Technical colleges and trade-fair teams need a small industrial robot that people can watch and program safely at close range. They want a six-axis arm with an air gripper, on its own stand, beside a table where it stacks metal blocks of about 0.3 kg into a three-layer pyramid. The arm must also be fit for light assembly work in a factory after its time as a trainer.

It works indoors at 5 to 40 °C, in dust and some oil mist, which must stay out of the gears. If current or air fails, the arm must not sink and the gripper must not drop its block. The arm must know its position when it is switched on again. If the control fails at full speed, the turning, shoulder and elbow axes must still come to rest before they damage the arm or its wiring. Motor wiring must not hang loose in the work area. The controller is a separate cabinet.

We are a robot builder with our own machining, sheet-metal, welding, paint and assembly shops. Our suppliers offer forging, extrusion, moulding, printing, every usual kind of casting, gears, electronics and surface treatment.

| Item | Target or limit |
|---|---|
| Payload, gripper included | 3 kg, centred 60 mm beyond the tool face |
| Reach, turning axis to wrist centre | 677 mm |
| Turning axis | at least ±150°, 180°/s |
| Repeatability | ±0.05 mm |
| Arm mass (two people lift it) | at most 35 kg |
| Floor space, stand and table | at most 800 x 800 mm |
| Person leaning on the table's edge | 300 N |
| Supply | 200 V AC, 1 kW; air at 0.5 MPa |
| Tool face | ISO 9409-1-31.5-4-M5 |
| Arm's foot | four M10 on a 160 mm square |
| Volume | 450 sets a year |
| Works cost without controller | at most €9,000 a set |

---

### What the load asks of each axis

The worst static case is the arm stretched out level. I estimate the links, with their drives, at 3.2 kg for the lower arm, 4.4 kg for the elbow, 2.7 kg for the forearm and 1.5 kg for the wrist. Their centres lie about 0.13, 0.26, 0.42 and 0.54 m from the shoulder, which makes 34 N m. The payload adds 3 x 9.81 x 0.677 = 20 N m, so the shoulder must hold 54 N m. The same sum gives about 21 N m at the elbow. At the bend axis the payload alone asks 3 x 9.81 x 0.15 = 4.4 N m.

### Where the reach comes from

The shoulder stands 150 mm ahead of the turning axis. The lower arm is 260 mm long, and the forearm is 260 mm with a 60 mm offset at the elbow: 150 + 260 + √(260² + 60²) = 677 mm.

With the shoulder on the turning axis, the links would have to supply all 677 mm. The payload's share would rise to 24 N m and the links' to about 34 x 677/527 = 44 N m. That is about 68 N m, which leaves no margin on the 67 N m rating of a size 25 reducer. The offset costs a longer turret.

### Gears without backlash

A planetary gear with 3 arcminutes of play would let the wrist move 0.6 mm at full reach, against a ±0.05 mm target. All six axes therefore have strain wave reducers with crossed roller bearings.

| Axis | Motor | Reduction | Rated / peak, N m |
|---|---|---|---|
| Turn | 200 W | belt 52:34, then 80 | 26 / 80 |
| Shoulder | 200 W | 161 | 67 / 176 |
| Elbow | 100 W | 121 | 27 / 81 |
| Roll | 50 W | belt 2:1, then 50 | 5.4 / 18 |
| Bend | 50 W | belt 1:1, then 100 | 5.4 / 19 |
| Twist | 30 W | 50 | 3.3 / 10 |

The motors add up to 630 W. Stretched out, the arm has about 4.7 kg m² round the turning axis, so 80 N m brings it to 210°/s in about 0.2 s.

Each motor has a brake that closes without current. The shoulder's holds 0.64 x 161 = 103 N m against 54, and the elbow's 0.32 x 121 = 39 N m against 21.

### Two members between shoulder and elbow

Shoulder and elbow motors lie on their own axes, inside the barrels of the turret and elbow housing. They need no belt, but they block the way for wires. Hollow reducers with motors set aside would free that way, at the price of two more belt stages.

Instead the lower arm is split. A 30 mm deep casting on one side carries the torque. A thin casting with a cover on the other side is the cable duct and turns on two 50 mm bore bearings. The driven member sets the distance between the axes, so the duct's elbow bearing has 0.4 mm of play and is bonded where it comes to stand.

At the pocketed waist of the driven member, the peak 176 N m gives about 16 MPa (section modulus about 11,000 mm³). That is low against the fatigue strength of sand-cast A356-T6, about 60 MPa.

### A wrist with its last motor on board

The twist motor could sit in the forearm and drive through a second belt and a bevel pair, but the bevels would bring back play. A 25 mm square motor fits in line with the tool face. The wrist body then reaches 73 mm behind the bend axis, and the fork's crotch stands 84 mm away to let it swing. The bend motor lies crosswise in the forearm, 124.5 mm behind its axis.

### Stops that still leave the range

At full speed the turning arm carries about 30 J. By estimate, a 37 mm long urethane pad takes this with a squeeze of about 12 mm. Pads fixed on both sides of a stop pin would take 30° each at 70 mm radius and leave only about ±141°. So the pin rides on a slider, which runs into a pad in either direction, and the axis keeps ±170°. A drive that keeps pushing with 80 N m would add about 17 J and make the squeeze 15 mm, where the slider's slots allow 14. So a watch on the encoders, apart from the control, cuts the drives when the turning, shoulder or elbow axis nears its end too fast to brake. The pad then has only the 30 J to take, and the energy of the geared rotors, which is still to be added.

At shoulder and elbow, a steel ring under the reducer's screws has a lug. It runs in a track of the lower arm between two pads. Squeezed by a quarter, a pad takes about 26 J at the shoulder and 9 J at the elbow. Drives that keep pushing with 176 and 81 N m add 37 and 10 J on that way. Pads stiff enough for that would bend the lugs, so these axes need the watch too. Whether their pads then stop the moving arm, with its weight and its rotors, is still to be worked out.

### Making 450 sets a year

The base, turret, hood, both arm members, elbow housing, forearm and wrist body are sand cast in A356. Milling them from solid would turn most of the metal into chips, and die-casting tools for eight hollow shapes would be spread over only 450 sets a year. The cost limit decides for sand. It asks for draft, cored rooms, 2 mm of stock on machined faces, and bearing seats that can be bored in one set-up.

Round pieces are turned, mostly from 6061 bar. Motor plates are laser-cut steel. Four covers, of three shapes, are moulded in ABS, which gives them thin walls and sunk screws in one step.

### Wires inside, air outside

The harness rises through the hollow turning axis in a fixed tube of 22 mm bore. It leaves the turret along the shoulder axis, climbs the duct and enters the elbow along its axis. It passes the hollow roll axis and reaches the wrist along the bend axis. Each joint that it crosses has a free length between fixings: 510 mm at the turn, 196 mm at shoulder and elbow, 305 mm at the roll and 175 mm at the bend.

Plug pairs under the hood and the elbow cover divide the harness, so a belt can come off over it. A lithium cell keeps the encoders counting; its board has a second socket, so a new cell goes on before the old one comes off.

Two 4 mm air hoses run outside, where they are easy to change. The valve at rest feeds the closing side, and a non-return fitting keeps that air in.

### Gripper, stand and table

A bought 20 mm bore gripper gives about 130 N, shared by two fingers. With friction of 0.15 they hold 20 N, against a block's 3 N. The fingers fill notches in the block, so it can't swivel. Pointed studs and countersunk holes draw one block into place on another.

Stand and table are one weldment of square tube and plate. With 300 N at the end of the 6 mm table top, 250 mm beyond the leg, a strip as wide as the leg (100 mm) sees 125 MPa.

Fair floors can't be drilled, so the set must also stand free. On a foot 220 mm wide it would tip: a person leaning on the table's end makes 300 x 0.22 = 66 N m and the arm, stretched out to that side with 3 kg, 54 + 14.8 x 9.81 x 0.15 = 76 N m, against about 70 from the set's weight. The sole plate is therefore as wide as the table, 600 mm, up to 100 mm before the turning axis. Behind that it keeps 220 mm, because the cables come down there. The set's 74 kg have their centre at least 0.25 m inside every edge and make 74 x 9.81 x 0.25 = 180 N m. Against that stand the arm's 76 and, at the table's front, 300 x 0.09 = 27 from the person.

### Assembly and service

Build upwards from the base: turning reducer and stop, turret, turn motor, shoulder drive, lower arm. The elbow housing is built aside with its fork and two drives, then bolted on. The duct, wrist, harness and covers follow. Belts are tensioned by sliding the motor plates in slots. The shoulder and elbow reducers are regreased through nipples in the lower arm. Axes 1 to 5 are zeroed with a 4 mm gauge pin through both links.

### Check against the brief

- **Payload:** met by rated torque at shoulder (54 of 67 N m), elbow (21 of 27) and, with the wrist bent square, bend and roll (4.4 of 5.4 each, or about 4.6 with the wrist's own imbalance, 1.5 x 9.81 x 0.013). Link masses are estimates, and the tilting loads on the reducers' bearings are to be tested.
- **Reach:** met, 677 mm.
- **Stacking:** within reach; the pyramid's farthest block asks 391 mm from shoulder to wrist centre, of 527.
- **Light assembly later:** not shown. The life of reducers, belts and harness must be worked out from a duty that the buyer has yet to name.
- **Turning axis:** range met, ±170°. The speed, 210°/s, is to be tested, because I allow 0.5 N m for the hollow shaft's seals, which is half of what the belt brings.
- **Repeatability:** to be tested.
- **Mass:** met by estimate, 30 kg; to be weighed.
- **Floor space:** met, about 600 x 695 mm for stand and table; the guard takes more.
- **Leaning load:** met by calculation at the middle of the table's end, 125 MPa against a yield of 235 MPa; at a corner, to be tested. Standing free, the set doesn't tip by calculation while the arm is still, with 180 N m against 103. Braking with the shoulder's peak torque makes 176 + 22 = 198 N m and can lift it, so the controller must limit that torque at fairs, or the sole plate needs ballast. Whether it then rocks or creeps when the arm stops hard is to be tested.
- **Supply:** 630 W of motors within 1 kW; consumption to be tested. The gripper works at 0.5 MPa.
- **Tool face and foot:** met, with four M5 on a 31.5 mm circle and four 11 mm holes for M10 on a 160 mm square.
- **Power or air failure:** the brakes hold by calculation. Without current the valve keeps the jaws shut, and without air the non-return fitting does; all to be tested. Missed if a hose splits, because the block then falls.
- **Position after switching on:** met by the backup cell for at least 2000 h without supply, from 2 Ah at under 1 mA; the encoders' true draw, which sets the date for a new cell, is to be measured.
- **Control fault:** padded stops on all three axes, none of them enough while its drive pushes, so the watch cuts the drives. The turning axis isn't shown yet: the arm alone makes 12 mm of squeeze where 14 are allowed, and its rotors come on top. Shoulder and elbow are missed until the sum for their pads is done. Watch and crash are to be tested. The wrist axes have only the controller's limits.
- **Wiring:** met from the sockets on the base onwards, because all motor wiring runs inside the arm. Between sockets and floor the power and signal cables hang free for about 0.5 m; they need clamps on the stand, which aren't drawn yet. Outside the arm are the air hoses and the valve's short leads.
- **Dust, oil mist and 5 to 40 °C:** every reducer is sealed; to be tested.
- **Volume:** sand casting, turning and laser cutting suit 450 sets.
- **Cost:** not costed; parts and shop hours must be summed against the €9,000 before release. Sand castings, bar parts and a bought gripper serve it; reducers ordered shorter than the catalogue types, and the guard, work against it.

Some weak spots remain. The arm doesn't sense people, so safe watching at close range is missed without a guard. The set must include one, out of the gripper's reach, with the table's buttons on its outside and a door switch that stops the arm; its size, panels and door are still to be worked out. For programming inside it, the controller's hand unit must have an enabling switch and keep the arm to 250 mm/s; it is still to be specified. With roll and twist both far round, the hose loop bends to about 8.5 mm radius where it should keep 20, so programs must avoid that corner. A hose that splits there lets the block fall, so a piloted non-return valve must go on the gripper's closing port; its room there and the way of its pilot hose are still to be worked out. The reducers have pilots but no dowels, so an axis is zeroed again after work on it. The hood's 4 mm wall may hide a small casting void, to be looked for in the first castings.

The model that follows has neither the guard nor the piloted valve yet. Both hold up its release, and so do the sums for the cost and for the pads of turn, shoulder and elbow.

design.py (build123d, millimetres) builds the pieces and their assembly, and ends with product, the parts list, where each made piece names the folder of its shop programs. Its other words: bodies: what moves as one, the first standing still; joins: how the copies of a body hold; joints: a tree, each at 0 in the pose drawn; loops: pins that close a linkage; couples: gears, screws, belts and cables; order: each copy with the way it comes from, and how far; show: about six seconds of the product at work; stands: false if it is held, hung or bolted down; mounted: what a wall, door or bench holds; yearly: how many are made in a year; spec: the ratings, loads, sizes and flows of such a product; turn: leaves its place by turning; drives: what moves each axis; tools: tool points with their payload; unit: two parts of one bought reducer or screw; harnesses: wires and cables with their ends, holds and runs, cut to length. Part 1 of 4:

FILE: design.py
"""Six-axis industrial arm, 3 kg, 677 mm reach, with its air gripper and block-stacking table."""
import functools
import math
from typing import NamedTuple

from build123d import *


# ---------------------------------------------------------------- axes
SHOULDER_Y, SHOULDER_Z = -150, 300
ARM_LENGTH, ELBOW_OFFSET, FOREARM_LENGTH, FLANGE_REACH = 260, 60, 260, 90
RANGE = {"turn": (-170, 170), "shoulder": (-45, 150), "elbow": (-70, 190), "roll": (-180, 180), "bend": (-135, 135), "twist": (-360, 360)}
POSE = {"turn": 72, "shoulder": 36, "elbow": 20, "roll": 0, "bend": 74, "twist": -18}
BASE_HEADING = -90

# ---------------------------------------------------------------- shop sizes
DRAFT, STOCK, FIT, PRESS, LEAD = 1.5, 2, 0.03, 0.02, 0.5  # degrees; machining stock; play of a pilot; interference of a bearing seat or dowel; lead-in chamfer
SLIDE = 0.02  # play of a bearing's ring that is pushed on by hand
EDGE_BREAK = 0.3  # chamfer on the cut edges that a hand meets; it is milled but not drawn
SLOPE = math.tan(math.radians(DRAFT))
FINE_PITCH = {8: 1}  # the thread of an M8 connector to IEC 61076-2-104
PITCH = {2.5: 0.45, 3: 0.5, 4: 0.7, 5: 0.8, 6: 1, 10: 1.5, **FINE_PITCH}
CLEARANCE = {2.5: 2.9, 3: 3.4, 4: 4.5, 5: 5.5, 6: 6.6, 10: 11}
WASHERS = {"foot": (10.5, 20, 2), "plate": (4.3, 9, 0.8), "shaft": (2.7, 6, 0.5), "belt": (3.2, 18, 0.8), "spring": (4.1, 7.6, 0.9), "toothed": (4.3, 8, 0.5)}  # ISO 7089, DIN 127 B, DIN 6798 A: bore, outside, thickness
CAP_HEAD = {2.5: (4.5, 2), 3: (5.5, 2.5), 4: (7, 3), 5: (8.5, 4), 6: (10, 5), 10: (16, 8)}  # ISO 4762: head, key
ZERO_PIN = 4  # reamed holes in two links take one gauge pin when their joint stands at 0; the twist is zeroed by the flange's dowel, square to the wrist's milled side

# ---------------------------------------------------------------- base
FOOT, FOOT_H, FOOT_HOLES = 192, 16, 160
BASE_R, BASE_H, BASE_WALL = 96, 120, 10
DECK_UNDER, DECK_TOP = 92, 104
BOX_W, BOX_END, BOX_H, BOX_WALL = 120, 176, 94, 7
WINDOW_W, WINDOW_H, WINDOW_Z = 90, 62, 46
PANEL_T, FLOOR_T, FLOOR_Z, FLOOR_LAP = 3, 3, 8, 3
SOCKET_X, SOCKET_Z, SOCKET_D, SOCKET_HOLES, INLET_Z = 24, 54, 32, 31, 24
RATING_Y, RATING_W, RATING_L, RATING_T, OUTER_EARTH = 146, 80, 40, 0.8, (-38, 112)
SHELLS = {"Power": 30, "Signal": 27}  # coupling threads: neither plug goes on the other's receptacle
BOARD_W, BOARD_L, BOARD_T, BOARD_X, BOARD_Y, STANDOFF_H = 44, 40, 1.6, -22, 128, 8
CELL_D, CELL_L, CELL_X, CELL_Y = 14.5, 50, 30, 104  # AA lithium cell
# Turn stop: past 170.7 degrees a lug of the turret meets a pin on a slider, which runs into a urethane pad; 30 J squeeze that by 12 mm, with about 4.5 kN.
STOP_R, STOP_D, STOP_L, LUG_W, LUG_UNDER = 70, 12, 28, 10, 123.5
SLIDER_W, SLIDER_T, BUFFER_H, GUIDE_D, ABUTMENT_W = 22, 12, 14, 8, 16
SLIDER_HALF, SLIDER_STROKE, GUIDE_ANGLE, BUFFER_ANGLE, ABUTMENT_ANGLE = 45, 11.5, 24.5, 30, 80  # degrees
TURN_ZERO = (20, 72)

# ---------------------------------------------------------------- turret
SKIRT_R, SKIRT_UNDER, SKIRT_TOP, HUMP_R, HUMP_TOP = 100, 121, 135, 91, 150
RECESS_R, RECESS_TOP = 80, 137
TURRET_HALF, TURRET_EDGE, TURRET_WALL, HOOD_WALL = 58, 18, 7, 4
TURRET_SIDE = [(-84, 100), (88, 100), (88, 257, 20), (-140, 345), (-160, 262), (-84, 198, 30)]
HOOD_SEAM, HOOD_GAP, HOOD_TAPE = ((-12, HUMP_TOP), (-82, 342)), 1, 1.5
RIB_X, RIB_Y, RIB_D, RIB_TOP = 64, 51, 14, 211
RIB_BOSS_D, RIB_BOSS_H, RIB_BOSS_Z, HOOD_BLANKS = 11, 4, (170, 200), [(-6, 208), (-17, 178)]  # on the cable side; screws blank the holes for a user's clamps
ROOF_Y, ROOF_Z, ROOF_TILT = 5, 292, -21  # the valve's pad on the hood
VALVE_L, VALVE_W, VALVE_H = 92, 22, 24
POST_D, POST_L = 9, 22

# ---------------------------------------------------------------- lower arm
ARM_IN, ARM_OUT, ARM_SEAM, ARM_EDGE = 80, 110, 94, 9
DRIVEN_HUB_R, HUB_R, TOP_R, FRONT_Y, FRONT_R, WAIST_Y, WAIST_R = 60, 53, 50, -46, 200, 17, 45
BARREL_END, CAP_SEAT = 79, 72
SHOULDER_R, SHOULDER_RING_R, ELBOW_R = 57, 60, 52
SUPPORT = (50, 65, 7)  # ball bearing 6810
SUPPORT_X, CLIP_GROOVE, CLIP_T, CLIP_SLOT, CABLE_BORE = 82, 47, 2, 2.15, 42  # DIN 471 50 x 2
CHANNEL_FLOOR, CHANNEL_Y = 87, -14
SUPPORT_FLOAT = 0.4  # play of the elbow's bearing in the cable arm: it is bonded where its hub stands
LUG_ANGLE, OVERRUN, TRACK_DEPTH, TRACK_CORNER, PAD_H, PAD_ROOM = 20, 1.5, 21.5, 3.5, 21, 1.25  # stops of shoulder and elbow; a pad has room to bulge on each side
GREASE_PCD, GREASE_ANGLE = (48, 38), -45  # a nipple and, opposite, a vent plug in each hub
COVER_WALL = 2.5
COVER_FILLET, WELL_FILLET = 1.3, 0.7  # inside corners between walls, and round the seat of a screw's head

# ---------------------------------------------------------------- elbow housing (origin on the roll axis)
ELBOW_HALF, ELBOW_EDGE, ELBOW_WALL, ELBOW_SEAM, ELBOW_END = 49, 12, 4.5, 72, 121
ELBOW_TOP, ELBOW_UNDER = 50, -66
ELBOW_BLANK_Y, ELBOW_BLANK_PITCH = 58, 20
WELL_MOUTH = 7.5  # so far down the screw wells of the cover are open to the side
COLLAR_R, COLLAR_FRONT, COLLAR_BORE = 51, -71, 84
BULKHEAD_FRONT, BULKHEAD_BACK = -44, -36
PAD_Y, PAD_TOP, PAD_X, PLUG_D, PORT_D = -38, 57, 29, 30, 22
PORT_DEPTH, USER_Y = 10, -35  # the socket of the user's wires, under the cap
HOSE_POST_Y, HOSE_POST_SEAT, HOSE_POST_H, HOSE_POST_W, HOSE_POST_T, HOSE_EYE, HOSE_EYE_Z = 33, 53, 42, 20, 12, 11, 32

# ---------------------------------------------------------------- forearm and wrist
FORK_BACK, FORK_R, FORK_HALF, FORK_GAP, FORK_WALL, CROTCH = -72, 39, 50, 31.5, 5, -176
SIDE_OUT, SIDE_BACK, SIDE_EDGE = 62, -78, 6
POCKET_FLOOR, FORK_BULKHEAD = 37, -86
CARRIER_D, CARRIER_T, CARRIER_PCD, CARRIER_SPIGOT = 70, 4, 63, 1.5
WRIST_HALF, WRIST_TOP, WRIST_UNDER, WRIST_BACK, WRIST_FRONT, LID_T = 30, 35, -31, 73, -46, 2.5
NOSE_D, NOSE_FRONT, TWIST_SEAT, SEAL_D, SEAL_L = 60, -67, -31, 46, 11
WRIST_BEARING = (25, 37, 7)  # ball bearing 6805
INPUT_BEARING, TAIL_BEARING = (5, 13, 4), (5, 11, 5)  # ball bearings 695 and 685, on both sides of the bend's wave generator
WRIST_ROOM = (-20, 16)
LID_BACK, LID_LAP = 71, 9
FLANGE_D, FLANGE_PCD, FLANGE_RECESS = 40, 31.5, 20  # ISO 9409-1-31.5-4-M5

# ---------------------------------------------------------------- gripper (z out of the flange face)
ADAPTER_D, ADAPTER_T, ADAPTER_LUG = 44, 16, 14
GRIPPER_W, GRIPPER_T, GRIPPER_H, JAW_H, JAW_STROKE = 40, 32, 37, 11, 4
PINION_D = 7  # between the racks of the jaws
FINGER_W, FINGER_L, FINGER_T, FINGER_TIP = 17.7, 33, 5, 8  # a finger fills its notch, so the block is centred and can't swivel

# ---------------------------------------------------------------- table (x and y from its front left corner)
STAND_H, BED, BED_T, SOLE_T, PEDESTAL, BEAM, BEAM_Z = 190, 220, 12, 8, 150, 80, 125
SOLE_WIDE = -100  # up to here the sole plate is as wide as the table, so that the set can stand free; behind it the cables come down
TABLE_X, TABLE_Y, TABLE_Z, TABLE_W, TABLE_D, TABLE_T = -329, -558, STAND_H + 208, 600, 295, 6
LEG, LEG_WALL = 100, 3
PIN_PITCH, PIN_X, PIN_Y, PIN_COLUMNS, PIN_ROWS, PIN_D = 41, 78, 48, 12, 6, 3
PALLET_T, PALLET_RIM = 6, 7
BLOCK, BLOCK_H, STUD_H, NOTCH_W, NOTCH_H, GRIP_W, HELD_DROP = 48, 51, 4, 18, 22, 34, 66
STUD_TIP, STUD_MOUTH, STUD_CONE = 1, 5, 60  # pointed studs and countersunk holes draw a block in from 2 mm aside
BUTTON_X, BUTTON_PITCH, BUTTON_Y, BUTTON_HOLE = 100, 54, 22, 16
DESK_X, DESK_W, DESK_Y, DESK_SLANT, DESK_L, DESK_BACK, DESK_T = 171, 210, 8, 20, 96, 80, 1.5
DISPLAY_W, DISPLAY_H, DISPLAY_DOWN = 36, 26, 48
BRACKET_W, BRACKET_T, BRACKET_OUT, BRACKET_H, TIE_H = 10, 1.5, 12, 35, 30
TIE_SLOT, TIE_SLOT_Z, MOUNT, MOUNT_H = (5.5, 3), 24, 10, 4


# ---------------------------------------------------------------- drives
class Motor(NamedTuple):
    watts: int
    frame: float
    corner: float
    pilot: float
    pcd: float
    flange: float
    shaft: float
    shaft_l: float
    stator: float
    brake: float
    encoder: float
    angles: tuple


MOTOR_200 = Motor(200, 60, 77, 50, 70, 6, 14, 30, 52, 29, 16, (45, 135, 225, 315))
MOTOR_100 = Motor(100, 60, 77, 50, 70, 6, 8, 25, 40, 22, 16, (45, 135, 225, 315))
MOTOR_50 = Motor(50, 40, 54, 30, 46, 5, 6, 20, 38, 26, 16, (135, 315))
MOTOR_30 = Motor(30, 25, 33, 20, 28, 7, 5, 16, 50, 20, 16, (45, 225))


class Reducer(NamedTuple):
    d: float
    ring_h: float
    height: float
    pcd: float
    count: int
    screw: int
    out_d: float
    out_pcd: float
    out_count: int
    out_screw: int
    cup_r: float
    hollow: float = 0
    shaft: float = 0
    shaft_end: float = 0
    spigot: float = 0


TURN_GEAR = Reducer(110, 22, 36, 102, 12, 4, 85, 74, 10, 5, 31, 29, 38, 60, 60)
SHOULDER_GEAR = Reducer(110, 22, 34, 102, 12, 4, 85, 74, 10, 5, 31)
ELBOW_GEAR = Reducer(90, 18, 28, 84, 12, 3, 70, 60, 10, 4, 25)
ROLL_GEAR = Reducer(70, 14, 30, 64, 8, 3, 54, 44, 8, 3, 18, 14, 20, 48, 36)
WRIST_GEAR = Reducer(55, 22, 25, 49, 6, 3, 36, 29, 12, 3, 18)
CUP_FLOOR = 14  # of the wrist's reducers
BELT_PITCH, BELT_T, PITCH_LINE, GROOVE_D, GROOVE_DEPTH, TIP_R = 3, 1.2, 0.38, 2, 1.2, 0.3  # HTD 3M


class Pulley(NamedTuple):
    teeth: int
    bore: float
    width: float
    hub_d: float = 0
    hub_l: float = 0
    screw_z: float = 0

    @property
    def r(self):
        return self.teeth * BELT_PITCH / math.tau - PITCH_LINE


TURN_PULLEY, TURN_PINION = Pulley(52, 38, 8, 53, 8, -4), Pulley(34, 14, 8, 36, 7, -3.5)
ROLL_PULLEY, SMALL_PINION, BEND_PULLEY = Pulley(32, 20, 8, 34, 7, -3.5), Pulley(16, 6, 7, 18, 6, -3), Pulley(16, 0, 5.5)


def centres(length, a, b):
    """Centre distance of two pulleys in a stock belt."""
    free = length - (a.teeth + b.teeth) * BELT_PITCH / 2
    return (free + math.sqrt(free**2 - 8 * (a.r - b.r) ** 2)) / 4


TURN_CENTRES, ROLL_CENTRES, BEND_CENTRES = centres(219, TURN_PULLEY, TURN_PINION), centres(135, ROLL_PULLEY, SMALL_PINION), centres(297, BEND_PULLEY, SMALL_PINION)
ROLL_MOTOR_XZ, BEND_MOTOR_Y = ROLL_CENTRES * math.sqrt(0.5), BEND_CENTRES - FOREARM_LENGTH
MOTOR_FLANGE_T, MOTOR_FLANGE_RIM, OUTPUT_X, TWIST_FLANGE_T = 8, 6, 82, 7
PLATE_T, PINION_Z, TURN_BELT_Z, ROLL_BELT_Y, BEND_BELT_X = 4, 14, 160, -28, 53.5
TURN_TUBE, ROLL_TUBE = (28, 22, 80), (13, 11, 62)  # outside, bore, length
TURN_TUBE_SEAT, ROLL_TUBE_SUNK = (25, 12.5), 9  # the one stands on its shoulder, the other on the floor of its bore


# ================================================================ helpers
def frame(origin, z, x):
    return Location(Plane(origin, x_dir=x, z_dir=z))


def right(x, y=0, z=0):
    return frame((x, y, z), (1, 0, 0), (0, 1, 0))


def left(x, y=0, z=0):
    return frame((x, y, z), (-1, 0, 0), (0, 1, 0))


def back(y, x=0, z=0):
    return frame((x, y, z), (0, 1, 0), (1, 0, 0))


def front(y, x=0, z=0):
    return frame((x, y, z), (0, -1, 0), (1, 0, 0))


def up(z, x=0, y=0):
    return Location((x, y, z))


def down(z, x=0, y=0):
    return frame((x, y, z), (0, 0, -1), (1, 0, 0))


def polar(r, angle):
    return r * math.cos(math.radians(angle)), r * math.sin(math.radians(angle))


def circle(pcd, count, start=0):
    return [polar(pcd / 2, start + 360 * k / count) for k in range(count)]


def corners(w, h, x=0, y=0):
    return [(x + i * w / 2, y + j * h / 2) for i, j in ((-1, -1), (1, -1), (1, 1), (-1, 1))]


class Holes(NamedTuple):
    """Like holes in a face whose z points out of the metal. kind: drill, ream or tap (d is then the thread); sink: a counterbore."""
    at: Location
    points: list
    d: float
    depth: float
    kind: str = "drill"
    through: bool = False
    sink: tuple = ()

    @property
    def drilled(self):
        return self.depth + (0 if self.through or self.kind == "drill" else 3 * PITCH[self.d] if self.kind == "tap" else 1)

    def places(self, lift=0):
        return [self.at * Pos(x, y, lift) for x, y in self.points]


class Seat(NamedTuple):
    """A bore in a casting, from the face `at` down; cored: the diameter that the casting brings; fit: finished with the boring head."""
    at: Location
    d: float
    depth: float
    cored: float = 0
    fit: bool = False


def outline(points, plane=Plane.XY):
    """A polygon; a third number rounds that corner."""
    turn = sum(a[0] * b[1] - b[0] * a[1] for a, b in zip(points, [*points[1:], points[0]]))
    with BuildSketch(plane) as sketch:
        Polygon(*[p[:2] for p in (points if turn > 0 else points[::-1])], align=None)
        for p in points:
            if len(p) > 2:
                fillet(sketch.vertices().sort_by_distance((p[0], p[1], 0))[0], p[2])
    return sketch.sketch


def oblong(x0, x1, y0, y1, r, plane=Plane.XY):
    return outline([(x0, y0, r), (x1, y0, r), (x1, y1, r), (x0, y1, r)], plane)


def band(r0, r1, a0, a1, corner, plane=Plane.XY):
    """A stretch of a ring between two angles, its corners rounded."""
    with BuildSketch(plane) as sketch:
        with BuildLine():
            for r in (r0, r1):
                CenterArc((0, 0), r, a0, a1 - a0)
            for angle in (a0, a1):
                Line(polar(r0, angle), polar(r1, angle))
        make_face()
        fillet(sketch.vertices(), corner)
    return sketch.sketch


def turned(profile, at=Location()):
    """The solid of an (r, z) profile."""
    with BuildPart() as part:
        revolve(outline(profile, Plane.XZ), Axis.Z)
    return at * part.part


def rod(d, z0, z1, at=Location(), bore=0):
    return turned([(bore / 2, z0), (d / 2, z0), (d / 2, z1), (bore / 2, z1)], at)


def brick(x0, x1, y0, y1, z0, z1):
    return Solid.make_box(x1 - x0, y1 - y0, z1 - z0, Plane((x0, y0, z0)))


def boss(d, height, at, edge=0, taper=DRAFT):
    """A round boss with draft, standing on `at`."""
    top = (d / 2 - height * math.tan(math.radians(taper)), height)
    return turned([(0, 0), (d / 2, 0), (*top, edge) if edge else top, (0, height)], at)


def mound(sketch, height, edge=0, taper=DRAFT):
    """A sketch raised with draft, its far edges rounded."""
    with BuildPart() as part:
        extrude(sketch, height, taper=taper)
        if edge:
            fillet(part.faces().sort_by(Axis((0, 0, 0), sketch.faces()[0].normal_at()))[-1].edges(), edge)
    return part.part


def hull(side, half, edge=0, wall=0):
    """A cast body from its side view, drafted both ways from the parting at x = 0; with wall, the room in it."""
    with BuildSketch(Plane.YZ) as view:
        add(outline(side))
        if wall:
            offset(amount=-wall, kind=Kind.INTERSECTION)
    with BuildPart() as part:
        add(mound(view.sketch, half - wall, edge and edge - wall))
        mirror(about=Plane.YZ)
    return part.part


def creases(part, valleys=False):
    """The sharp ridges, or the sharp valleys, of the part that is being built."""
    sides = {}
    for face in part.faces():
        for edge in face.edges():
            sides.setdefault(edge, []).append(face)

    def sharp(edge):
        a, b = (face.normal_at(edge @ 0.5) for face in sides[edge])
        return a.dot(b) < 0.97 and part.part.is_inside(edge @ 0.5 + (a - b).normalized() * 0.3, 1e-4) == valleys

    return ShapeList(edge for edge, faces in sides.items() if len(faces) == 2 and edge.length > 0.01 and sharp(edge))


def blend(part, r, low=-math.inf, high=math.inf):
    """Fillets the sharp valleys of the casting that is being built, as far as they lie between these heights."""
    fillet(creases(part, valleys=True).filter_by(lambda edge: low < (edge @ 0.5).Z < high), r)


def machine(*features):
    """Cuts seats and holes into the part that is being built."""
    for f in features:
        r = f.d / 2
        if isinstance(f, Seat):
            mouth = [(r, -LEAD), (r + LEAD, 0), (r + LEAD, STOCK + 2)] if f.fit else [(r, STOCK + 2)]
            add(turned([(0, -f.depth), (r, -f.depth), *mouth, (0, STOCK + 2)], f.at), mode=Mode.SUBTRACT)
            continue
        core, end = r - (PITCH[f.d] / 2 if f.kind == "tap" else 0.1), -f.depth - 0.5 * f.through
        tip = [(0, -f.drilled), (core, -f.drilled), (core, end)] if f.drilled > f.depth else [(0, end)]
        mouth = [(r, -f.sink[1]), (f.sink[0] / 2, -f.sink[1]), (f.sink[0] / 2, 0.5)] if f.sink else [(r, 0.5)]
        hole = turned([*tip, (r, end), *mouth, (0, 0.5)])
        add([place * hole for place in f.places()], mode=Mode.SUBTRACT)


# ================================================================ base
FLOOR_POINTS = [(-58, -55), (58, -55), (46, 92), (-46, 92)]
BASE_BRACKET, EARTH_POINT = (-68, 0), (-36, -54)
PANEL_POINTS = corners(102, 60)
BASE_FEATURES = {
    "foot": Holes(down(0), corners(FOOT_HOLES, FOOT_HOLES), 11, FOOT_H, through=True),
    "dowels": Holes(down(0), [(-86, 60), (86, 60)], 6, FOOT_H, "ream", True),
    "floor": Holes(down(FLOOR_Z), [(x, -y) for x, y in FLOOR_POINTS], 4, 8, "tap"),
    "pilot": Seat(up(DECK_TOP), TURN_GEAR.spigot, 3.5, fit=True),
    "tube": Seat(up(DECK_TOP - 3.5), TURN_TUBE_SEAT[0], 9, fit=True),
    "gear": Holes(up(DECK_TOP), circle(TURN_GEAR.pcd, TURN_GEAR.count), 4, 12, "tap", True),
    "stop": Holes(up(DECK_TOP), [polar(STOP_R, 270 + side * GUIDE_ANGLE) for side in (-1, 1)], 6, 12, "tap", True),
    "zero": Holes(up(DECK_TOP + STOCK), [TURN_ZERO], ZERO_PIN, 8, "ream"),
    "wiring": Holes(up(DECK_TOP + STOCK), [BASE_BRACKET, EARTH_POINT], 4, 12 + STOCK, "tap", True),
    "panel": Holes(back(BOX_END, 0, WINDOW_Z), PANEL_POINTS, 4, 8, "tap"),
    "rating": Holes(up(BOX_H, 0, RATING_Y), [(side * (RATING_W / 2 - 4), 0) for side in (-1, 1)], 3, BOX_WALL, "tap", True),
    "earth": Holes(up(BOX_H), [OUTER_EARTH], 4, BOX_WALL, "tap", True),
}


@functools.cache
def base_room():
    with BuildPart() as part:
        add(boss(2 * (BASE_R - BASE_WALL), DECK_UNDER + STOCK, up(-STOCK), 5))
        add(mound(oblong(BOX_WALL - BOX_W / 2, BOX_W / 2 - BOX_WALL, 0, BOX_END - 11, 8, Plane.XY.offset(-STOCK)), BOX_H - BOX_WALL + STOCK, 4))
        add([boss(18, DECK_UNDER - FLOOR_Z + STOCK, down(DECK_UNDER, x, y)) for x, y in FLOOR_POINTS], mode=Mode.SUBTRACT)
        add([boss(22, DECK_UNDER - FLOOR_Z - 1, down(DECK_UNDER, x + math.copysign(5, x), y - 5 * (y < 0))) for x, y in FLOOR_POINTS], mode=Mode.SUBTRACT)  # webs from the posts to the wall
    return part.part


@functools.cache
def base_skin():
    with BuildPart() as part:
        add(boss(2 * BASE_R, BASE_H + 2 * STOCK, up(-STOCK)))
        add(mound(oblong(-BOX_W / 2, BOX_W / 2, 0, BOX_END + 2 * STOCK + 0.5, 8, Plane.XY.offset(-STOCK)), BOX_H + STOCK, 4))
        add(mound(oblong(-FOOT / 2 - 1, FOOT / 2 + 1, -FOOT / 2 - 1, FOOT / 2 + 1, 8, Plane.XY.offset(-STOCK)), FOOT_H + STOCK))
        add(boss(2 * (BASE_R - BASE_WALL - 2), BASE_H - DECK_TOP, down(BASE_H + STOCK), 3), mode=Mode.SUBTRACT)
        blend(part, 8, FOOT_H + 1)
        abutment = mound(oblong(STOP_R - SLIDER_W / 2, BASE_R - 7, -ABUTMENT_W / 2, ABUTMENT_W / 2, 2, Plane.XY.offset(DECK_TOP)), BUFFER_H + 1)  # behind each pad of the stop
        add([Rot(0, 0, 270 + side * ABUTMENT_ANGLE) * abutment for side in (-1, 1)])
    return part.part


BOLT_SEATS = [Seat(up(FOOT_H, *p), 22, 3) for p in BASE_FEATURES["foot"].points]
BASE_DECK = Seat(up(DECK_TOP + STOCK), TURN_GEAR.d + 6, STOCK)
SLIDER_TRACK = (STOP_R - SLIDER_W / 2 - 1.5, STOP_R + SLIDER_W / 2 + 1.5, 270 - SLIDER_HALF - BUFFER_ANGLE, 270 + SLIDER_HALF + BUFFER_ANGLE, 7.5)
BASE_PADS = [Seat(down(FLOOR_Z - STOCK, x, y), 15, STOCK) for x, y in FLOOR_POINTS]


def floor_view(lap):
    """The opening under the base, grown by `lap`."""
    half = BOX_W / 2 - BOX_WALL + lap
    with BuildSketch() as plan:
        Circle(BASE_R - BASE_WALL + lap)
        add(oblong(-half, half, 0, BOX_END - 11 + lap, 8 + lap))
        fillet(plan.vertices().filter_by(lambda v: 40 < v.Y < BASE_R), 6 - lap)
    return plan.sketch


def make_base():
    with BuildPart() as part:
        add(base_skin())
        add(base_room(), mode=Mode.SUBTRACT)
        add(brick(-FOOT, FOOT, -FOOT, BOX_END, 0, BASE_H), mode=Mode.INTERSECT)
        extrude(oblong(-WINDOW_W / 2, WINDOW_W / 2, -WINDOW_H / 2, WINDOW_H / 2, 8, Plane(back(BOX_END, 0, WINDOW_Z))), -16, mode=Mode.SUBTRACT)
        add([rod(pad.d, -pad.depth, FLOOR_Z, pad.at) for pad in BASE_PADS], mode=Mode.SUBTRACT)
        extrude(floor_view(FLOOR_LAP), FLOOR_Z, mode=Mode.SUBTRACT)  # rebate for the bottom plate
        extrude(band(*SLIDER_TRACK, Plane.XY.offset(DECK_TOP)), BASE_H - DECK_TOP, mode=Mode.SUBTRACT)
        machine(BASE_DECK, *BOLT_SEATS, *BASE_FEATURES.values())
    return part.part


BOARD_POINTS = corners(BOARD_W - 9, BOARD_L - 9)
FLOOR_HOLES = [
    Holes(up(FLOOR_T), FLOOR_POINTS, 4.5, FLOOR_T, through=True),
    Holes(up(FLOOR_T, BOARD_X, BOARD_Y), BOARD_POINTS, 4.2, FLOOR_T, through=True),
    Holes(up(FLOOR_T), [(CELL_X - 15, CELL_Y + 15), (CELL_X - 15, CELL_Y + 35)], 3, FLOOR_T, "tap", True),
]


def make_bottom_plate():
    with BuildPart() as part:
        extrude(floor_view(FLOOR_LAP - 0.5), FLOOR_T)
        machine(*FLOOR_HOLES)
    return part.part


SLIDER_HOLE = Holes(up(SLIDER_T), [(STOP_R, 0)], STOP_D - 1.5 * PRESS, SLIDER_T, "ream", True)  # its pin is pressed in flush, down to the press's table


def make_turn_stop_slider():
    with BuildPart() as part:
        with BuildSketch():
            add(band(STOP_R - SLIDER_W / 2, STOP_R + SLIDER_W / 2, -SLIDER_HALF, SLIDER_HALF, 2))
            for middle in (-GUIDE_ANGLE, GUIDE_ANGLE):
                SlotArc(Edge.make_circle(STOP_R, Plane.XY, middle - SLIDER_STROKE, middle + SLIDER_STROKE), GUIDE_D + 0.6, mode=Mode.SUBTRACT)
        extrude(amount=SLIDER_T)
        machine(SLIDER_HOLE)
    return part.part


def make_pad(r0, r1, angle, height, corner):
    """A length of urethane bar, bent as it lies in its track."""
    with BuildPart() as part:
        extrude(band(r0, r1, -angle / 2, angle / 2, corner), height)
    return part.part


SOCKET_POINTS = [(side * SOCKET_X, WINDOW_Z - SOCKET_Z) for side in (1, -1)]
PANEL_HOLES = [
    Holes(up(PANEL_T), PANEL_POINTS, 4.5, PANEL_T, through=True),
    Holes(up(PANEL_T), SOCKET_POINTS, SOCKET_D + 0.5, PANEL_T, through=True),
    Holes(up(PANEL_T), [p for x, y in SOCKET_POINTS for p in corners(SOCKET_HOLES, SOCKET_HOLES, x, y)], 3, PANEL_T, "tap", True),
    Holes(up(PANEL_T), [(0, WINDOW_Z - INLET_Z)], 10.5, PANEL_T, through=True),
]


def make_connector_plate():
    with BuildPart() as part:
        with BuildSketch():
            RectangleRounded(BOX_W - 6, BOX_H - 10, 5)
        extrude(amount=PANEL_T)
        machine(*PANEL_HOLES)
    return part.part


def make_rating_plate():
    with BuildPart() as part:
        with BuildSketch():
            RectangleRounded(RATING_W, RATING_L, 2)
            with Locations(BASE_FEATURES["rating"].points):
                Circle(CLEARANCE[3] / 2, mode=Mode.SUBTRACT)
        extrude(amount=RATING_T)
    return part.part


def make_battery_board():
    with BuildPart() as part:
        with BuildSketch():
            Rectangle(BOARD_W, BOARD_L)
            with Locations(BOARD_POINTS):
                Circle(1.6, mode=Mode.SUBTRACT)
        extrude(amount=BOARD_T)
    return part.part


def tube_profile(d, bore, length, seat=()):
    """Bonded in its bore; both mouths are flared and rounded for the harness."""
    r, b = d / 2 - FIT / 2, bore / 2
    foot = seat[0] / 2 - FIT / 2 if seat else r
    step = [(foot, seat[1]), (r, seat[1])] if seat else []
    low, high = 0.55 * (foot - b), 0.55 * (r - b)
    return [(b + low, 0), (foot - 0.2, 0), (foot, LEAD), *step, (r, length - 0.2), (r - 0.2, length), (b + high, length), (b + high / 2, length - high / 2), (b, length - 3 * high), (b, 3 * low), (b + low / 2, low / 2)]


def make_turn_tube():  # keeps the harness off the fast hollow shaft
    return turned(tube_profile(*TURN_TUBE, TURN_TUBE_SEAT))


def make_roll_tube():
    return turned(tube_profile(*ROLL_TUBE))


# ================================================================ turret
SHOULDER_AXIS, ELBOW_AXIS = (SHOULDER_Y, SHOULDER_Z), (0, -ELBOW_OFFSET)
MOTOR_BORE = 78


class EndCap(NamedTuple):
    r: float
    spigot: float
    pcd: float
    clock: float  # where the zeroing pin passes it
    anchor: tuple  # radius and angle of the cable bracket's screw

    @property
    def zero_r(self):
        return self.spigot / 2 + ZERO_PIN + 1


SHOULDER_CAP, ELBOW_CAP = EndCap(54, 84, 96, -142.5, (34, 107.5)), EndCap(50, 78, 89, 30, (31, -102))


def gear_seat(gear):
    """Where a barrel ends and its gear housing begins."""
    return OUTPUT_X - gear.height - MOTOR_FLANGE_RIM


def barrel_features(axis, gear, cap, ring, side):
    seat = gear_seat(gear)
    return {
        "gear room": Seat(right(side, *axis), 2 * ring + 1, side - seat, MOTOR_BORE - 2 * STOCK),
        "flange pilot": Seat(right(seat, *axis), MOTOR_BORE, 19, MOTOR_BORE - 2 * STOCK, True),
        "gear": Holes(right(seat, *axis), circle(gear.pcd, gear.count), gear.screw, gear.screw + 5, "tap"),
        "cap pilot": Seat(left(-CAP_SEAT, *axis), cap.spigot, 17, cap.spigot - 2 * STOCK, True),
        "cap": Holes(left(-CAP_SEAT, *axis), circle(cap.pcd, 6, cap.clock + 30), 4, 9, "tap"),
        "zero": Holes(left(-CAP_SEAT, *axis), [polar(cap.zero_r, cap.clock)], ZERO_PIN, 8, "ream"),
    }


def barrel_room(axis, gear, cap, r):
    """The cored bore of a barrel: room for the motor, a rim for the end cap and a shoulder for the reducer."""
    seat, neck, rim = gear_seat(gear), MOTOR_BORE / 2 - STOCK, cap.spigot / 2 - STOCK
    return turned([(0, -80), (rim, -80), (rim, -59), (r, -52), (r, seat - 22), (neck, seat - 14), (neck, seat + 10), (0, seat + 10)], right(0, *axis))


def hood_space(inset):
    """What lies over the deck and behind the hood's seam."""
    (y0, z0), (y1, z1) = HOOD_SEAM
    lean = (y1 - y0) / (z1 - z0)
    y0 += inset * math.hypot(1, lean)
    with BuildPart() as part:
        extrude(outline([(y0 + inset * lean, z0 + inset), (130, z0 + inset), (130, z1), (y0 + (z1 - z0) * lean, z1)], Plane.YZ), 110, both=True)
    return part.part


@functools.cache
def turret_skin():
    end, cap = gear_seat(SHOULDER_GEAR) + STOCK, CAP_SEAT + STOCK
    with BuildPart() as part:
        add(hull(TURRET_SIDE, TURRET_HALF, TURRET_EDGE))
        split(bisect_by=Plane.XY.offset(SKIRT_UNDER + 4))
        add(hood_space(STOCK), mode=Mode.SUBTRACT)
        add(turned([(0, SKIRT_UNDER - STOCK), (SKIRT_R, SKIRT_UNDER - STOCK), (SKIRT_R, SKIRT_TOP, 4), (HUMP_R, SKIRT_TOP + 1, 3), (HUMP_R, HUMP_TOP + 1, 5), (0, HUMP_TOP + 5)]))
        add(turned([(0, -cap), (SHOULDER_R - cap * SLOPE, -cap), (SHOULDER_R, 0), (SHOULDER_R - cap * SLOPE, cap), (0, cap)], right(0, *SHOULDER_AXIS)))
        blend(part, 6, SHOULDER_Z - SHOULDER_RING_R)
        add(boss(2 * SHOULDER_RING_R - STOCK, 32, left(end + 32, *SHOULDER_AXIS)), mode=Mode.SUBTRACT)
    return part.part


@functools.cache
def turret_room():
    with BuildPart() as part:
        add(hull(TURRET_SIDE, TURRET_HALF, TURRET_EDGE, TURRET_WALL))
        split(bisect_by=Plane.XY.offset(HUMP_TOP + STOCK))
        add(rod(2 * (SHOULDER_RING_R + TURRET_WALL), 30, 90, right(0, *SHOULDER_AXIS)), mode=Mode.SUBTRACT)
        add(barrel_room(SHOULDER_AXIS, SHOULDER_GEAR, SHOULDER_CAP, SHOULDER_R - TURRET_WALL))
        add(boss(20, 7.5, down(HUMP_TOP + STOCK, 0, -TURN_CENTRES), 2))  # for the end of the turn motor's shaft
    return part.part


def turret_recess():
    """The room over the reducer, less the lug that meets the turn stop."""
    with BuildPart() as part:
        add(turned([(0, 110), (RECESS_R, 110), (RECESS_R, RECESS_TOP - STOCK, 3), (0, RECESS_TOP - STOCK)]))
        add(mound(oblong(-LUG_W / 2, LUG_W / 2, STOP_R - 10, RECESS_R + 5, 3, Plane.XY.offset(LUG_UNDER)), RECESS_TOP - LUG_UNDER, taper=-DRAFT), mode=Mode.SUBTRACT)
    return part.part


TURN_POSTS = [(-40, -28), (40, -28), (40, 58), (-40, 58)]
DECK_SEAT = (-47, 47, -44, 20, 11)  # under the bolts and posts
TURRET_FEATURES = {
    **barrel_features(SHOULDER_AXIS, SHOULDER_GEAR, SHOULDER_CAP, SHOULDER_RING_R, TURRET_HALF),
    "recess": Seat(down(RECESS_TOP - STOCK), TURN_GEAR.d + 4, STOCK),
    "pilot": Seat(down(RECESS_TOP), TURN_GEAR.out_d, DECK_TOP + TURN_GEAR.height - RECESS_TOP, fit=True),
    "eye": Seat(down(DECK_TOP + TURN_GEAR.height), 60, 13),
    "output": Holes(down(DECK_TOP + TURN_GEAR.height), circle(TURN_GEAR.out_pcd, TURN_GEAR.out_count), 5.5, 12, through=True),
    "posts": Holes(down(RECESS_TOP - STOCK), [(x, -y) for x, y in TURN_POSTS], 4.5, 17, through=True, sink=(8, 4 + STOCK)),
    "turn zero": Holes(up(HUMP_TOP), [TURN_ZERO], ZERO_PIN, HUMP_TOP - RECESS_TOP + STOCK, "ream", True),
    "hood": Holes(up(HUMP_TOP), [(-RIB_X, RIB_Y), (RIB_X, RIB_Y)], 5, 10.3, "tap"),
}


def make_turret():
    with BuildPart() as part:
        add(turret_skin())
        add([turret_room(), turret_recess()], mode=Mode.SUBTRACT)
        add(hood_space(0), mode=Mode.SUBTRACT)
        add(brick(-110, 110, -220, 110, SKIRT_UNDER, 380), mode=Mode.INTERSECT)
        add([rod(130, 0, 5, end) for end in (right(BARREL_END, *SHOULDER_AXIS), left(-CAP_SEAT, *SHOULDER_AXIS))], mode=Mode.SUBTRACT)
        extrude(oblong(*DECK_SEAT, Plane.XY.offset(HUMP_TOP)), STOCK + 1, mode=Mode.SUBTRACT)
        machine(*TURRET_FEATURES.values())
    return part.part


ROOF = Pos(0, ROOF_Y, ROOF_Z) * Rot(ROOF_TILT, 0, 0)
HOOD_FEATURES = {
    "ribs": Holes(down(HUMP_TOP), [(-RIB_X, -RIB_Y), (RIB_X, -RIB_Y)], 6, RIB_TOP - HUMP_TOP, through=True),
    "valve": Holes(ROOF, [(0, -34), (0, -12)], 3, 8, "tap", True),
    "grommet": Holes(ROOF, [(-28, -20)], 12, 8, through=True),
    "blanks": Holes(left(-TURRET_HALF), [(y, -z) for y, z in HOOD_BLANKS], 4, HOOD_WALL, "tap", True),
}


@functools.cache
def hood_skin():
    r = RIB_D / 2
    with BuildPart() as part:
        add(hull(TURRET_SIDE, TURRET_HALF, TURRET_EDGE))
        for s in (1, -1):
            extrude(outline([(s * 50, RIB_Y - r - 2), (s * (RIB_X + r), RIB_Y - r, r - 1), (s * (RIB_X + r), RIB_Y + r, r - 1), (s * 50, RIB_Y + r + 2)], Plane.XY.offset(SKIRT_TOP)), RIB_TOP - SKIRT_TOP)
        blend(part, 4, SKIRT_TOP + 1, RIB_TOP - 1)
        add([boss(RIB_BOSS_D, r + RIB_BOSS_H, left(-RIB_X, RIB_Y, z), 1.5) for z in RIB_BOSS_Z])
        add(ROOF * hull([(-52, -6), (52, -6), (48, STOCK + 1), (-48, STOCK + 1)], 39))
        add(hood_space(-STOCK), mode=Mode.INTERSECT)
    return part.part


def hood_room():
    return hull(TURRET_SIDE, TURRET_HALF, TURRET_EDGE, HOOD_WALL)


def make_turret_hood():
    with BuildPart() as part:
        add(hood_skin())
        add(hood_room(), mode=Mode.SUBTRACT)
        add(Pos(0, HOOD_GAP, 0) * hood_space(0), mode=Mode.INTERSECT)
        add(ROOF * brick(-45, 45, -56, 56, 0, 5), mode=Mode.SUBTRACT)
        machine(*HOOD_FEATURES.values())
    return part.part


def make_hood_seal():
    """Foam tape on the hood's seam; the turret squeezes it to the gap."""
    with BuildPart() as part:
        add(hull(TURRET_SIDE, TURRET_HALF, TURRET_EDGE))
        add(Pos(0, HOOD_GAP - HOOD_TAPE, 0) * hood_space(0), mode=Mode.INTERSECT)
        add([hood_room(), Pos(0, HOOD_GAP, 0) * hood_space(0)], mode=Mode.SUBTRACT)
    return part.part


def end_cap_profile(cap):
    """z = 0 on the barrel's end; the hub carries the cable arm's bearing and its retaining ring."""
    t, seat = BARREL_END - CAP_SEAT, SUPPORT_X - CAP_SEAT
    s, hub, groove, b, end = cap.spigot / 2 - FIT / 2, SUPPORT[0] / 2 - SLIDE / 2, seat + SUPPORT[2], CABLE_BORE / 2, seat + SUPPORT[2] + 6
    return [(b + 2, -3), (s - LEAD, -3), (s, LEAD - 3), (s, 0), (cap.r, 0), (cap.r, t - 1), (cap.r - 1, t), (hub + 2, t), (hub + 2, seat), (hub, seat), (hub, groove), (CLIP_GROOVE / 2, groove),
            (CLIP_GROOVE / 2, groove + CLIP_SLOT), (hub, groove + CLIP_SLOT), (hub, end - LEAD), (hub - LEAD, end), (b + 1.5, end), (b, end - 1.5), (b, -1)]


def end_cap_holes(cap):
    t = BARREL_END - CAP_SEAT
    anchor = Holes(up(t), [polar(*cap.anchor)], 4, t + 3, "tap", True)
    return [Holes(up(t), circle(cap.pcd, 6, 30), 4.5, t + 3, through=True, sink=(7.5, 4.2)), Holes(up(t), [(cap.zero_r, 0)], ZERO_PIN + 1, t, through=True), anchor]


def end_cap(cap):
    with BuildPart() as part:
        revolve(outline(end_cap_profile(cap), Plane.XZ), Axis.Z)
        machine(*end_cap_holes(cap))
    return part.part


def make_shoulder_end_cap():
    return end_cap(SHOULDER_CAP)


def make_elbow_end_cap():
    return end_cap(ELBOW_CAP)


def gear_housing_profile(gear, motor, r):
    """z = 0 on the motor's face; the spigot enters the barrel and the bore pilots the reducer."""
    s, g, p, t = MOTOR_BORE / 2 - FIT / 2, gear.d / 2, motor.pilot / 2, MOTOR_FLANGE_T
    rim, seal = t - MOTOR_FLANGE_RIM, seal_d(motor) / 2
    end, land = rim + BARREL_END - gear_seat(gear), gear.pcd / 2 - 4  # inside the land, the diaphragm is free to flex
    return [(p + LEAD, 0), (s - LEAD, 0), (s, LEAD), (s, rim), (r - 2 * LEAD, rim), (r, rim + 2 * LEAD), (r, end - 2 * LEAD), (r - 2 * LEAD, end), (g + LEAD, end), (g, end - LEAD), (g, t),
            (land, t), (land - LEAD, t - LEAD), (seal + LEAD, t - LEAD), (seal, t - 2 * LEAD), (seal, 3.5), (seal - 2, 3.5), (seal - 2, 2.7), (p, 2.7), (p, LEAD)]  # the oil seal is pressed down on a lip


def seal_d(motor):
    return motor.shaft + 10


def gear_housing_holes(gear, motor):
    return [Holes(up(MOTOR_FLANGE_T), circle(gear.pcd, gear.count), CLEARANCE[gear.screw], MOTOR_FLANGE_RIM, through=True),
            Holes(up(MOTOR_FLANGE_T), [polar(motor.pcd / 2, a) for a in motor.angles], 4, MOTOR_FLANGE_T, "tap", True)]


def gear_housing(gear, motor, r):  # the reducer's brim is bedded on liquid gasket, which closes the grease room
    with BuildPart() as part:
        revolve(outline(gear_housing_profile(gear, motor, r), Plane.XZ), Axis.Z)
        machine(*gear_housing_holes(gear, motor))
    return part.part


def make_shoulder_gear_housing():
    return gear_housing(SHOULDER_GEAR, MOTOR_200, SHOULDER_RING_R)


def make_elbow_gear_housing():
    return gear_housing(ELBOW_GEAR, MOTOR_100, TOP_R)


class Stop(NamedTuple):
    """A steel ring under a reducer's screws, whose lug runs in a track of the lower arm, between two urethane pads."""
    joint: str
    gear: Reducer
    z: float  # of its axis on the lower arm
    inner: float  # radii of the track
    outer: float
    ring_t: float
    clock: float  # where the lug stands, between two screws
    pad: float  # degrees

    @property
    def lug(self):
        return self.inner + 0.7, self.gear.d / 2 - 0.3, -LUG_ANGLE / 2, LUG_ANGLE / 2, 1

    @property
    def height(self):
        return ARM_IN + TRACK_DEPTH - 1 - (OUTPUT_X - self.gear.height + self.gear.ring_h)

    @property
    def track(self):
        (low, high), past = RANGE[self.joint], LUG_ANGLE / 2 + OVERRUN + self.pad
        return self.inner, self.outer, self.clock - high - past, self.clock - low + past, TRACK_CORNER


# The drives' peak torques press the pads with 18 and 13 MPa; squeezed by a quarter they take about 26 and 9 J.
SHOULDER_STOP, ELBOW_STOP = Stop("shoulder", SHOULDER_GEAR, 0, 44, 56, 5, 345, 48), Stop("elbow", ELBOW_GEAR, ARM_LENGTH, 36.5, 46, 4, 135, 27)


def stop_ring_holes(stop):
    return Holes(up(stop.ring_t), circle(stop.gear.pcd, stop.gear.count, 180 / stop.gear.count), CLEARANCE[stop.gear.screw], stop.ring_t, through=True)


def stop_ring(stop):
    with BuildPart() as part:
        add(rod(2 * stop.lug[1], 0, stop.ring_t, bore=2 * stop.lug[0]))
        extrude(band(*stop.lug), stop.height)
        machine(stop_ring_holes(stop))
    return part.part


def make_shoulder_stop_ring():
    return stop_ring(SHOULDER_STOP)


def make_elbow_stop_ring():
    return stop_ring(ELBOW_STOP)


# ================================================================ belt stages
def pulley_profile(p):
    b = p.bore / 2
    return [(b + 0.3, -p.hub_l), (p.hub_d / 2, -p.hub_l), (p.hub_d / 2, 0), (p.r, 0), (p.r, p.width), (b + 0.3, p.width), (b, p.width - 0.3), (b, 0.3 - p.hub_l)]


def pulley_hole(p):
    return Holes(right(p.hub_d / 2, 0, p.screw_z), [(0, 0)], 3, (p.hub_d - p.bore) / 2, "tap", True)


def groove_centres(p):
    """Of a groove on the x axis: the radius at which its root's centre lies, and the angle to the centre of each tip radius."""
    root, tip, apart = p.r - GROOVE_DEPTH + GROOVE_D / 2, p.r - TIP_R, GROOVE_D / 2 + TIP_R
    return root, math.degrees(math.acos((root**2 + tip**2 - apart**2) / (2 * root * tip)))


def grooves(p):
    """Round roots that flare out into the radii of the teeth's tips."""
    root, angle = groove_centres(p)
    flank = Vector(root, 0) + (Vector(polar(p.r - TIP_R, angle)) - Vector(root, 0)).normalized() * GROOVE_D / 2
    with BuildSketch() as groove:
        with BuildLine():
            ThreePointArc((flank.X, -flank.Y), (p.r - GROOVE_DEPTH, 0), flank)
            for side in (-1, 1):
                RadiusArc((flank.X, side * flank.Y), polar(p.r, side * angle), -side * TIP_R)
            Polyline(polar(p.r, -angle), polar(p.r + 1, -angle), polar(p.r + 1, angle), polar(p.r, angle))
        make_face()
    with BuildSketch() as sketch:
        add([Rot(0, 0, 360 * (k + 0.5) / p.teeth) * groove.face() for k in range(p.teeth)])
    return sketch.sketch


def pulley(p):
    """z = 0 on the flange that guides the belt; the two pulleys of a stage have theirs on opposite sides."""
    with BuildPart() as part:
        revolve(outline(pulley_profile(p), Plane.XZ), Axis.Z)
        extrude(grooves(p), p.width, mode=Mode.SUBTRACT)
        machine(pulley_hole(p))
    return part.part


def make_turn_pulley():
    return pulley(TURN_PULLEY)


def make_turn_pinion():
    return pulley(TURN_PINION)


def make_roll_pulley():
    return pulley(ROLL_PULLEY)


def make_small_pinion():
    return pulley(SMALL_PINION)


# The bend pulley is one piece with its shaft; z = 0 on the inner end of its teeth.
BEND_SHAFT_X = BEND_BELT_X - 3
BEND_SHAFT_FACE = FORK_HALF - CARRIER_T - BEND_SHAFT_X  # the reducer's face
BEND_SHAFT_FLAT, BEND_SHAFT_END = BEND_SHAFT_FACE - CARRIER_SPIGOT + 0.5, BEND_SHAFT_FACE - CUP_FLOOR - TAIL_BEARING[2] + 0.3  # it ends short, so that its screw clamps both bearings and the wave generator
BEND_SHAFT_HOLES = [Holes(up(BEND_PULLEY.width), [(0, 0)], 3, 5.2, "tap"), Holes(down(BEND_SHAFT_END), [(0, 0)], 2.5, 6, "tap")]


def bend_pulley_profile():
    p, r, shoulder = BEND_PULLEY, INPUT_BEARING[0] / 2 - SLIDE / 4, BEND_SHAFT_FACE - CARRIER_SPIGOT + INPUT_BEARING[2]
    return [(0, BEND_SHAFT_END), (r - 0.2, BEND_SHAFT_END), (r, BEND_SHAFT_END + 0.2), (r, shoulder), (3.5, shoulder), (3.5, 0), (p.r, 0), (p.r, p.width), (0, p.width)]


def make_bend_pulley():
    with BuildPart() as part:
        revolve(outline(bend_pulley_profile(), Plane.XZ), Axis.Z)
        extrude(grooves(BEND_PULLEY), BEND_PULLEY.width, mode=Mode.SUBTRACT)
        add(brick(INPUT_BEARING[0] / 2 - FLAT, 5, -5, 5, BEND_SHAFT_END, BEND_SHAFT_FLAT), mode=Mode.SUBTRACT)
        machine(*BEND_SHAFT_HOLES)
    return part.part


POST_PROFILE = [(2, 0), (POST_D / 2 - 0.3, 0), (POST_D / 2, 0.3), (POST_D / 2, POST_L - 0.3), (POST_D / 2 - 0.3, POST_L), (2, POST_L)]  # tapped M4 through


def make_motor_post():
    return turned(POST_PROFILE)


def motor_points(motor, x, y):
    return [(x + u, y + v) for u, v in (polar(motor.pcd / 2, a) for a in motor.angles)]


def motor_plate(shape, motor, centre, slots, slot_angle, taps, passage=0):
    """A plate that slides in its slots to tension the belt; the harness's plugs go through its passage."""
    with BuildPart() as part:
        with BuildSketch():
            add(outline(shape))
            with Locations(centre):
                Circle(motor.pilot / 2 + 0.1, mode=Mode.SUBTRACT)
            with Locations(slots):
                SlotOverall(7, 4.5, rotation=slot_angle, mode=Mode.SUBTRACT)
            if passage:
                Circle(passage / 2, mode=Mode.SUBTRACT)
        extrude(amount=PLATE_T)
        machine(taps)
    return part.part


TURN_BRACKET, ROLL_BRACKET, ROLL_POSTS, SPACER_L = (-22, 36), (23, -5), [(-14, 31), (23, -22)], 70
BEND_SLOTS = corners(58, 28)
TURN_PLATE_TAPS = Holes(up(PLATE_T), [*motor_points(MOTOR_200, 0, -TURN_CENTRES), TURN_BRACKET], 4, PLATE_T, "tap", True)
ROLL_PLATE_TAPS = Holes(up(PLATE_T), motor_points(MOTOR_50, ROLL_MOTOR_XZ, ROLL_MOTOR_XZ), 4, PLATE_T, "tap", True)
BEND_PLATE_TAPS = Holes(up(PLATE_T), motor_points(MOTOR_50, 0, 0), 4, PLATE_T, "tap", True)


def make_turn_motor_plate():
    half = [(32, -74, 6), (47, -44, 6), (47, 66, 6), (15, 66, 6), (15, -15, 14)]  # forked round the harness
    return motor_plate([*half, *[(-x, y, r) for x, y, r in half[::-1]]], MOTOR_200, (0, -TURN_CENTRES), TURN_POSTS, 90, TURN_PLATE_TAPS)


def make_roll_motor_plate():
    shape = [(-27, -10, 4), (16, -29, 4), (30, -29, 4), (31, -8, 4), (42, 0, 4), (42, 42.5, 10), (-12, 42.5, 4), (-27, 28, 4)]
    return motor_plate(shape, MOTOR_50, (ROLL_MOTOR_XZ, ROLL_MOTOR_XZ), [*ROLL_POSTS, ROLL_BRACKET], 45, ROLL_PLATE_TAPS, 22)


def make_bend_motor_plate():
    return motor_plate([(*p, 7) for p in corners(72, 43)], MOTOR_50, (0, 0), BEND_SLOTS, 0, BEND_PLATE_TAPS)

def make_cable_bracket():
    t, x = BRACKET_T, BRACKET_OUT
    with BuildPart() as part:
        extrude(outline([(-6, 0), (x, 0, 2 * t), (x, BRACKET_H), (x - t, BRACKET_H), (x - t, t, t), (-6, t)], Plane.XZ), BRACKET_W / 2, both=True)
        with Locations([(x, side * BRACKET_W / 2, TIE_H) for side in (1, -1)]):
            Box(4 * t, 3, 4, mode=Mode.SUBTRACT)  # notches for a tie round the leg
        with Locations((x, 0, TIE_SLOT_Z)):
            Box(4 * t, *TIE_SLOT, mode=Mode.SUBTRACT)  # slot for a tie over its end
        Hole(CLEARANCE[4] / 2)
    return part.part


# ================================================================ lower arm (origin on the shoulder axis, z toward the elbow)
def arm_view(plane, inset=0, hub=HUB_R):
    """Two hubs, a straight front and a waisted back."""
    with BuildSketch(plane) as view:
        Circle(hub - inset)
        with Locations((0, ARM_LENGTH)):
            Circle(TOP_R - inset)
        with Locations(((FRONT_Y + WAIST_Y) / 2, ARM_LENGTH / 2)):
            Rectangle(WAIST_Y - FRONT_Y - 2 * inset, ARM_LENGTH)
        for y, r in ((WAIST_Y - inset, WAIST_R), (FRONT_Y + inset, FRONT_R)):
            fillet(view.vertices().filter_by(lambda v: abs(v.X - y) < 0.01), r + inset)
    return view.sketch


ARM_POCKETS = [(y0, y1, z0, z0 + 45) for y0, y1 in ((-39, -17), (-12, 10)) for z0 in (62, 112, 162)]
ARM_FEATURES = {
    "shoulder pilot": Seat(left(ARM_IN), SHOULDER_GEAR.out_d, OUTPUT_X - ARM_IN, 50, True),
    "elbow pilot": Seat(left(ARM_IN, 0, ARM_LENGTH), ELBOW_GEAR.out_d, OUTPUT_X - ARM_IN, 38, True),
    "shoulder": Holes(right(ARM_OUT), circle(SHOULDER_GEAR.out_pcd, SHOULDER_GEAR.out_count), 5.5, 28, through=True, sink=(9.5, 6)),
    "elbow": Holes(right(ARM_OUT, 0, ARM_LENGTH), circle(ELBOW_GEAR.out_pcd, ELBOW_GEAR.out_count), 4.5, 28, through=True, sink=(8, 5)),
    "grease": Holes(right(ARM_OUT), [(y, z + axis) for pcd, axis in zip(GREASE_PCD, (0, ARM_LENGTH)) for y, z in circle(pcd, 2, GREASE_ANGLE)], 6, 10, "tap", True),
}


@functools.cache
def lower_arm_skin():
    return mound(arm_view(Plane.YZ.offset(ARM_IN - STOCK), hub=DRIVEN_HUB_R), ARM_OUT - ARM_IN + STOCK, ARM_EDGE)


def lower_arm_rooms():
    """The pockets between the ribs, and a grease room in each hub."""
    face = ARM_IN - STOCK
    return [*[mound(oblong(*pocket, 6, Plane.YZ.offset(face)), 25, 4, 3) for pocket in ARM_POCKETS], *[boss(d, 24, right(face, 0, z), 5, 3) for d, z in ((56, 0), (44, ARM_LENGTH))]]


def make_lower_arm():
    with BuildPart() as part:
        add(lower_arm_skin())
        add(lower_arm_rooms(), mode=Mode.SUBTRACT)
        split(bisect_by=Plane.YZ.offset(ARM_IN))
        for stop in (SHOULDER_STOP, ELBOW_STOP):
            extrude(band(*stop.track, Plane(right(ARM_IN, 0, stop.z))), TRACK_DEPTH, mode=Mode.SUBTRACT)
        machine(*ARM_FEATURES.values())
    return part.part


ARM_COVER_POINTS = [(-28, -28), (28, -28), (-36, 130), (7, 130), (-27, ARM_LENGTH + 27), (27, ARM_LENGTH + 27)]
ARM_TIES = [(CHANNEL_Y, 118), (CHANNEL_Y, ARM_LENGTH - 118)]
SADDLE_REACH, SADDLE_H = 9, 4  # screw to tie, and height, of a tie saddle
CABLE_ARM_FEATURES = {
    **{f"bearing {k}": Seat(left(-ARM_SEAM, 0, z), SUPPORT[1] + play, ARM_SEAM - SUPPORT_X, 54, True) for k, (z, play) in enumerate(((0, -PRESS), (ARM_LENGTH, SUPPORT_FLOAT)))},
    **{f"lip {k}": Seat(left(-SUPPORT_X, 0, z), 61, 3, 54) for k, z in enumerate((0, ARM_LENGTH))},
    "cover": Holes(left(-ARM_SEAM), [(y, -z) for y, z in ARM_COVER_POINTS], 3, 8, "tap"),
    "zero": Holes(left(-ARM_SEAM), [(y, z - axis) for cap, axis in ((SHOULDER_CAP, 0), (ELBOW_CAP, ARM_LENGTH)) for y, z in [polar(cap.zero_r, cap.clock)]], ZERO_PIN, ARM_SEAM - ARM_IN, "ream", True),
    "saddles": Holes(left(-CHANNEL_FLOOR), [(y - SADDLE_REACH, -z) for y, z in ARM_TIES], 3, CHANNEL_FLOOR - ARM_IN, "tap", True),
}


@functools.cache
def cable_arm_casting():
    top = ARM_SEAM + STOCK
    with BuildPart() as part:
        add(mound(arm_view(Plane.YZ.offset(ARM_IN - STOCK)), top - ARM_IN + STOCK).mirror(Plane.YZ))
        add(mound(oblong(CHANNEL_Y - 16, CHANNEL_Y + 14, 52, ARM_LENGTH - 52, 8, Plane(right(-top))), top - CHANNEL_FLOOR, 2, 3), mode=Mode.SUBTRACT)
        add([boss(56, 20, right(-top, 0, z)) for z in (0, ARM_LENGTH)], mode=Mode.SUBTRACT)
    return part.part


def make_cable_arm():
    with BuildPart() as part:
        add(cable_arm_casting())
        add(brick(-ARM_SEAM, -ARM_IN, -80, 80, -80, 340), mode=Mode.INTERSECT)
        machine(*CABLE_ARM_FEATURES.values())
    return part.part


COVER_SEAT, COVER_HOLE = 3, 3.8  # plastic under a cover screw's head; its hole, with room for shrinkage
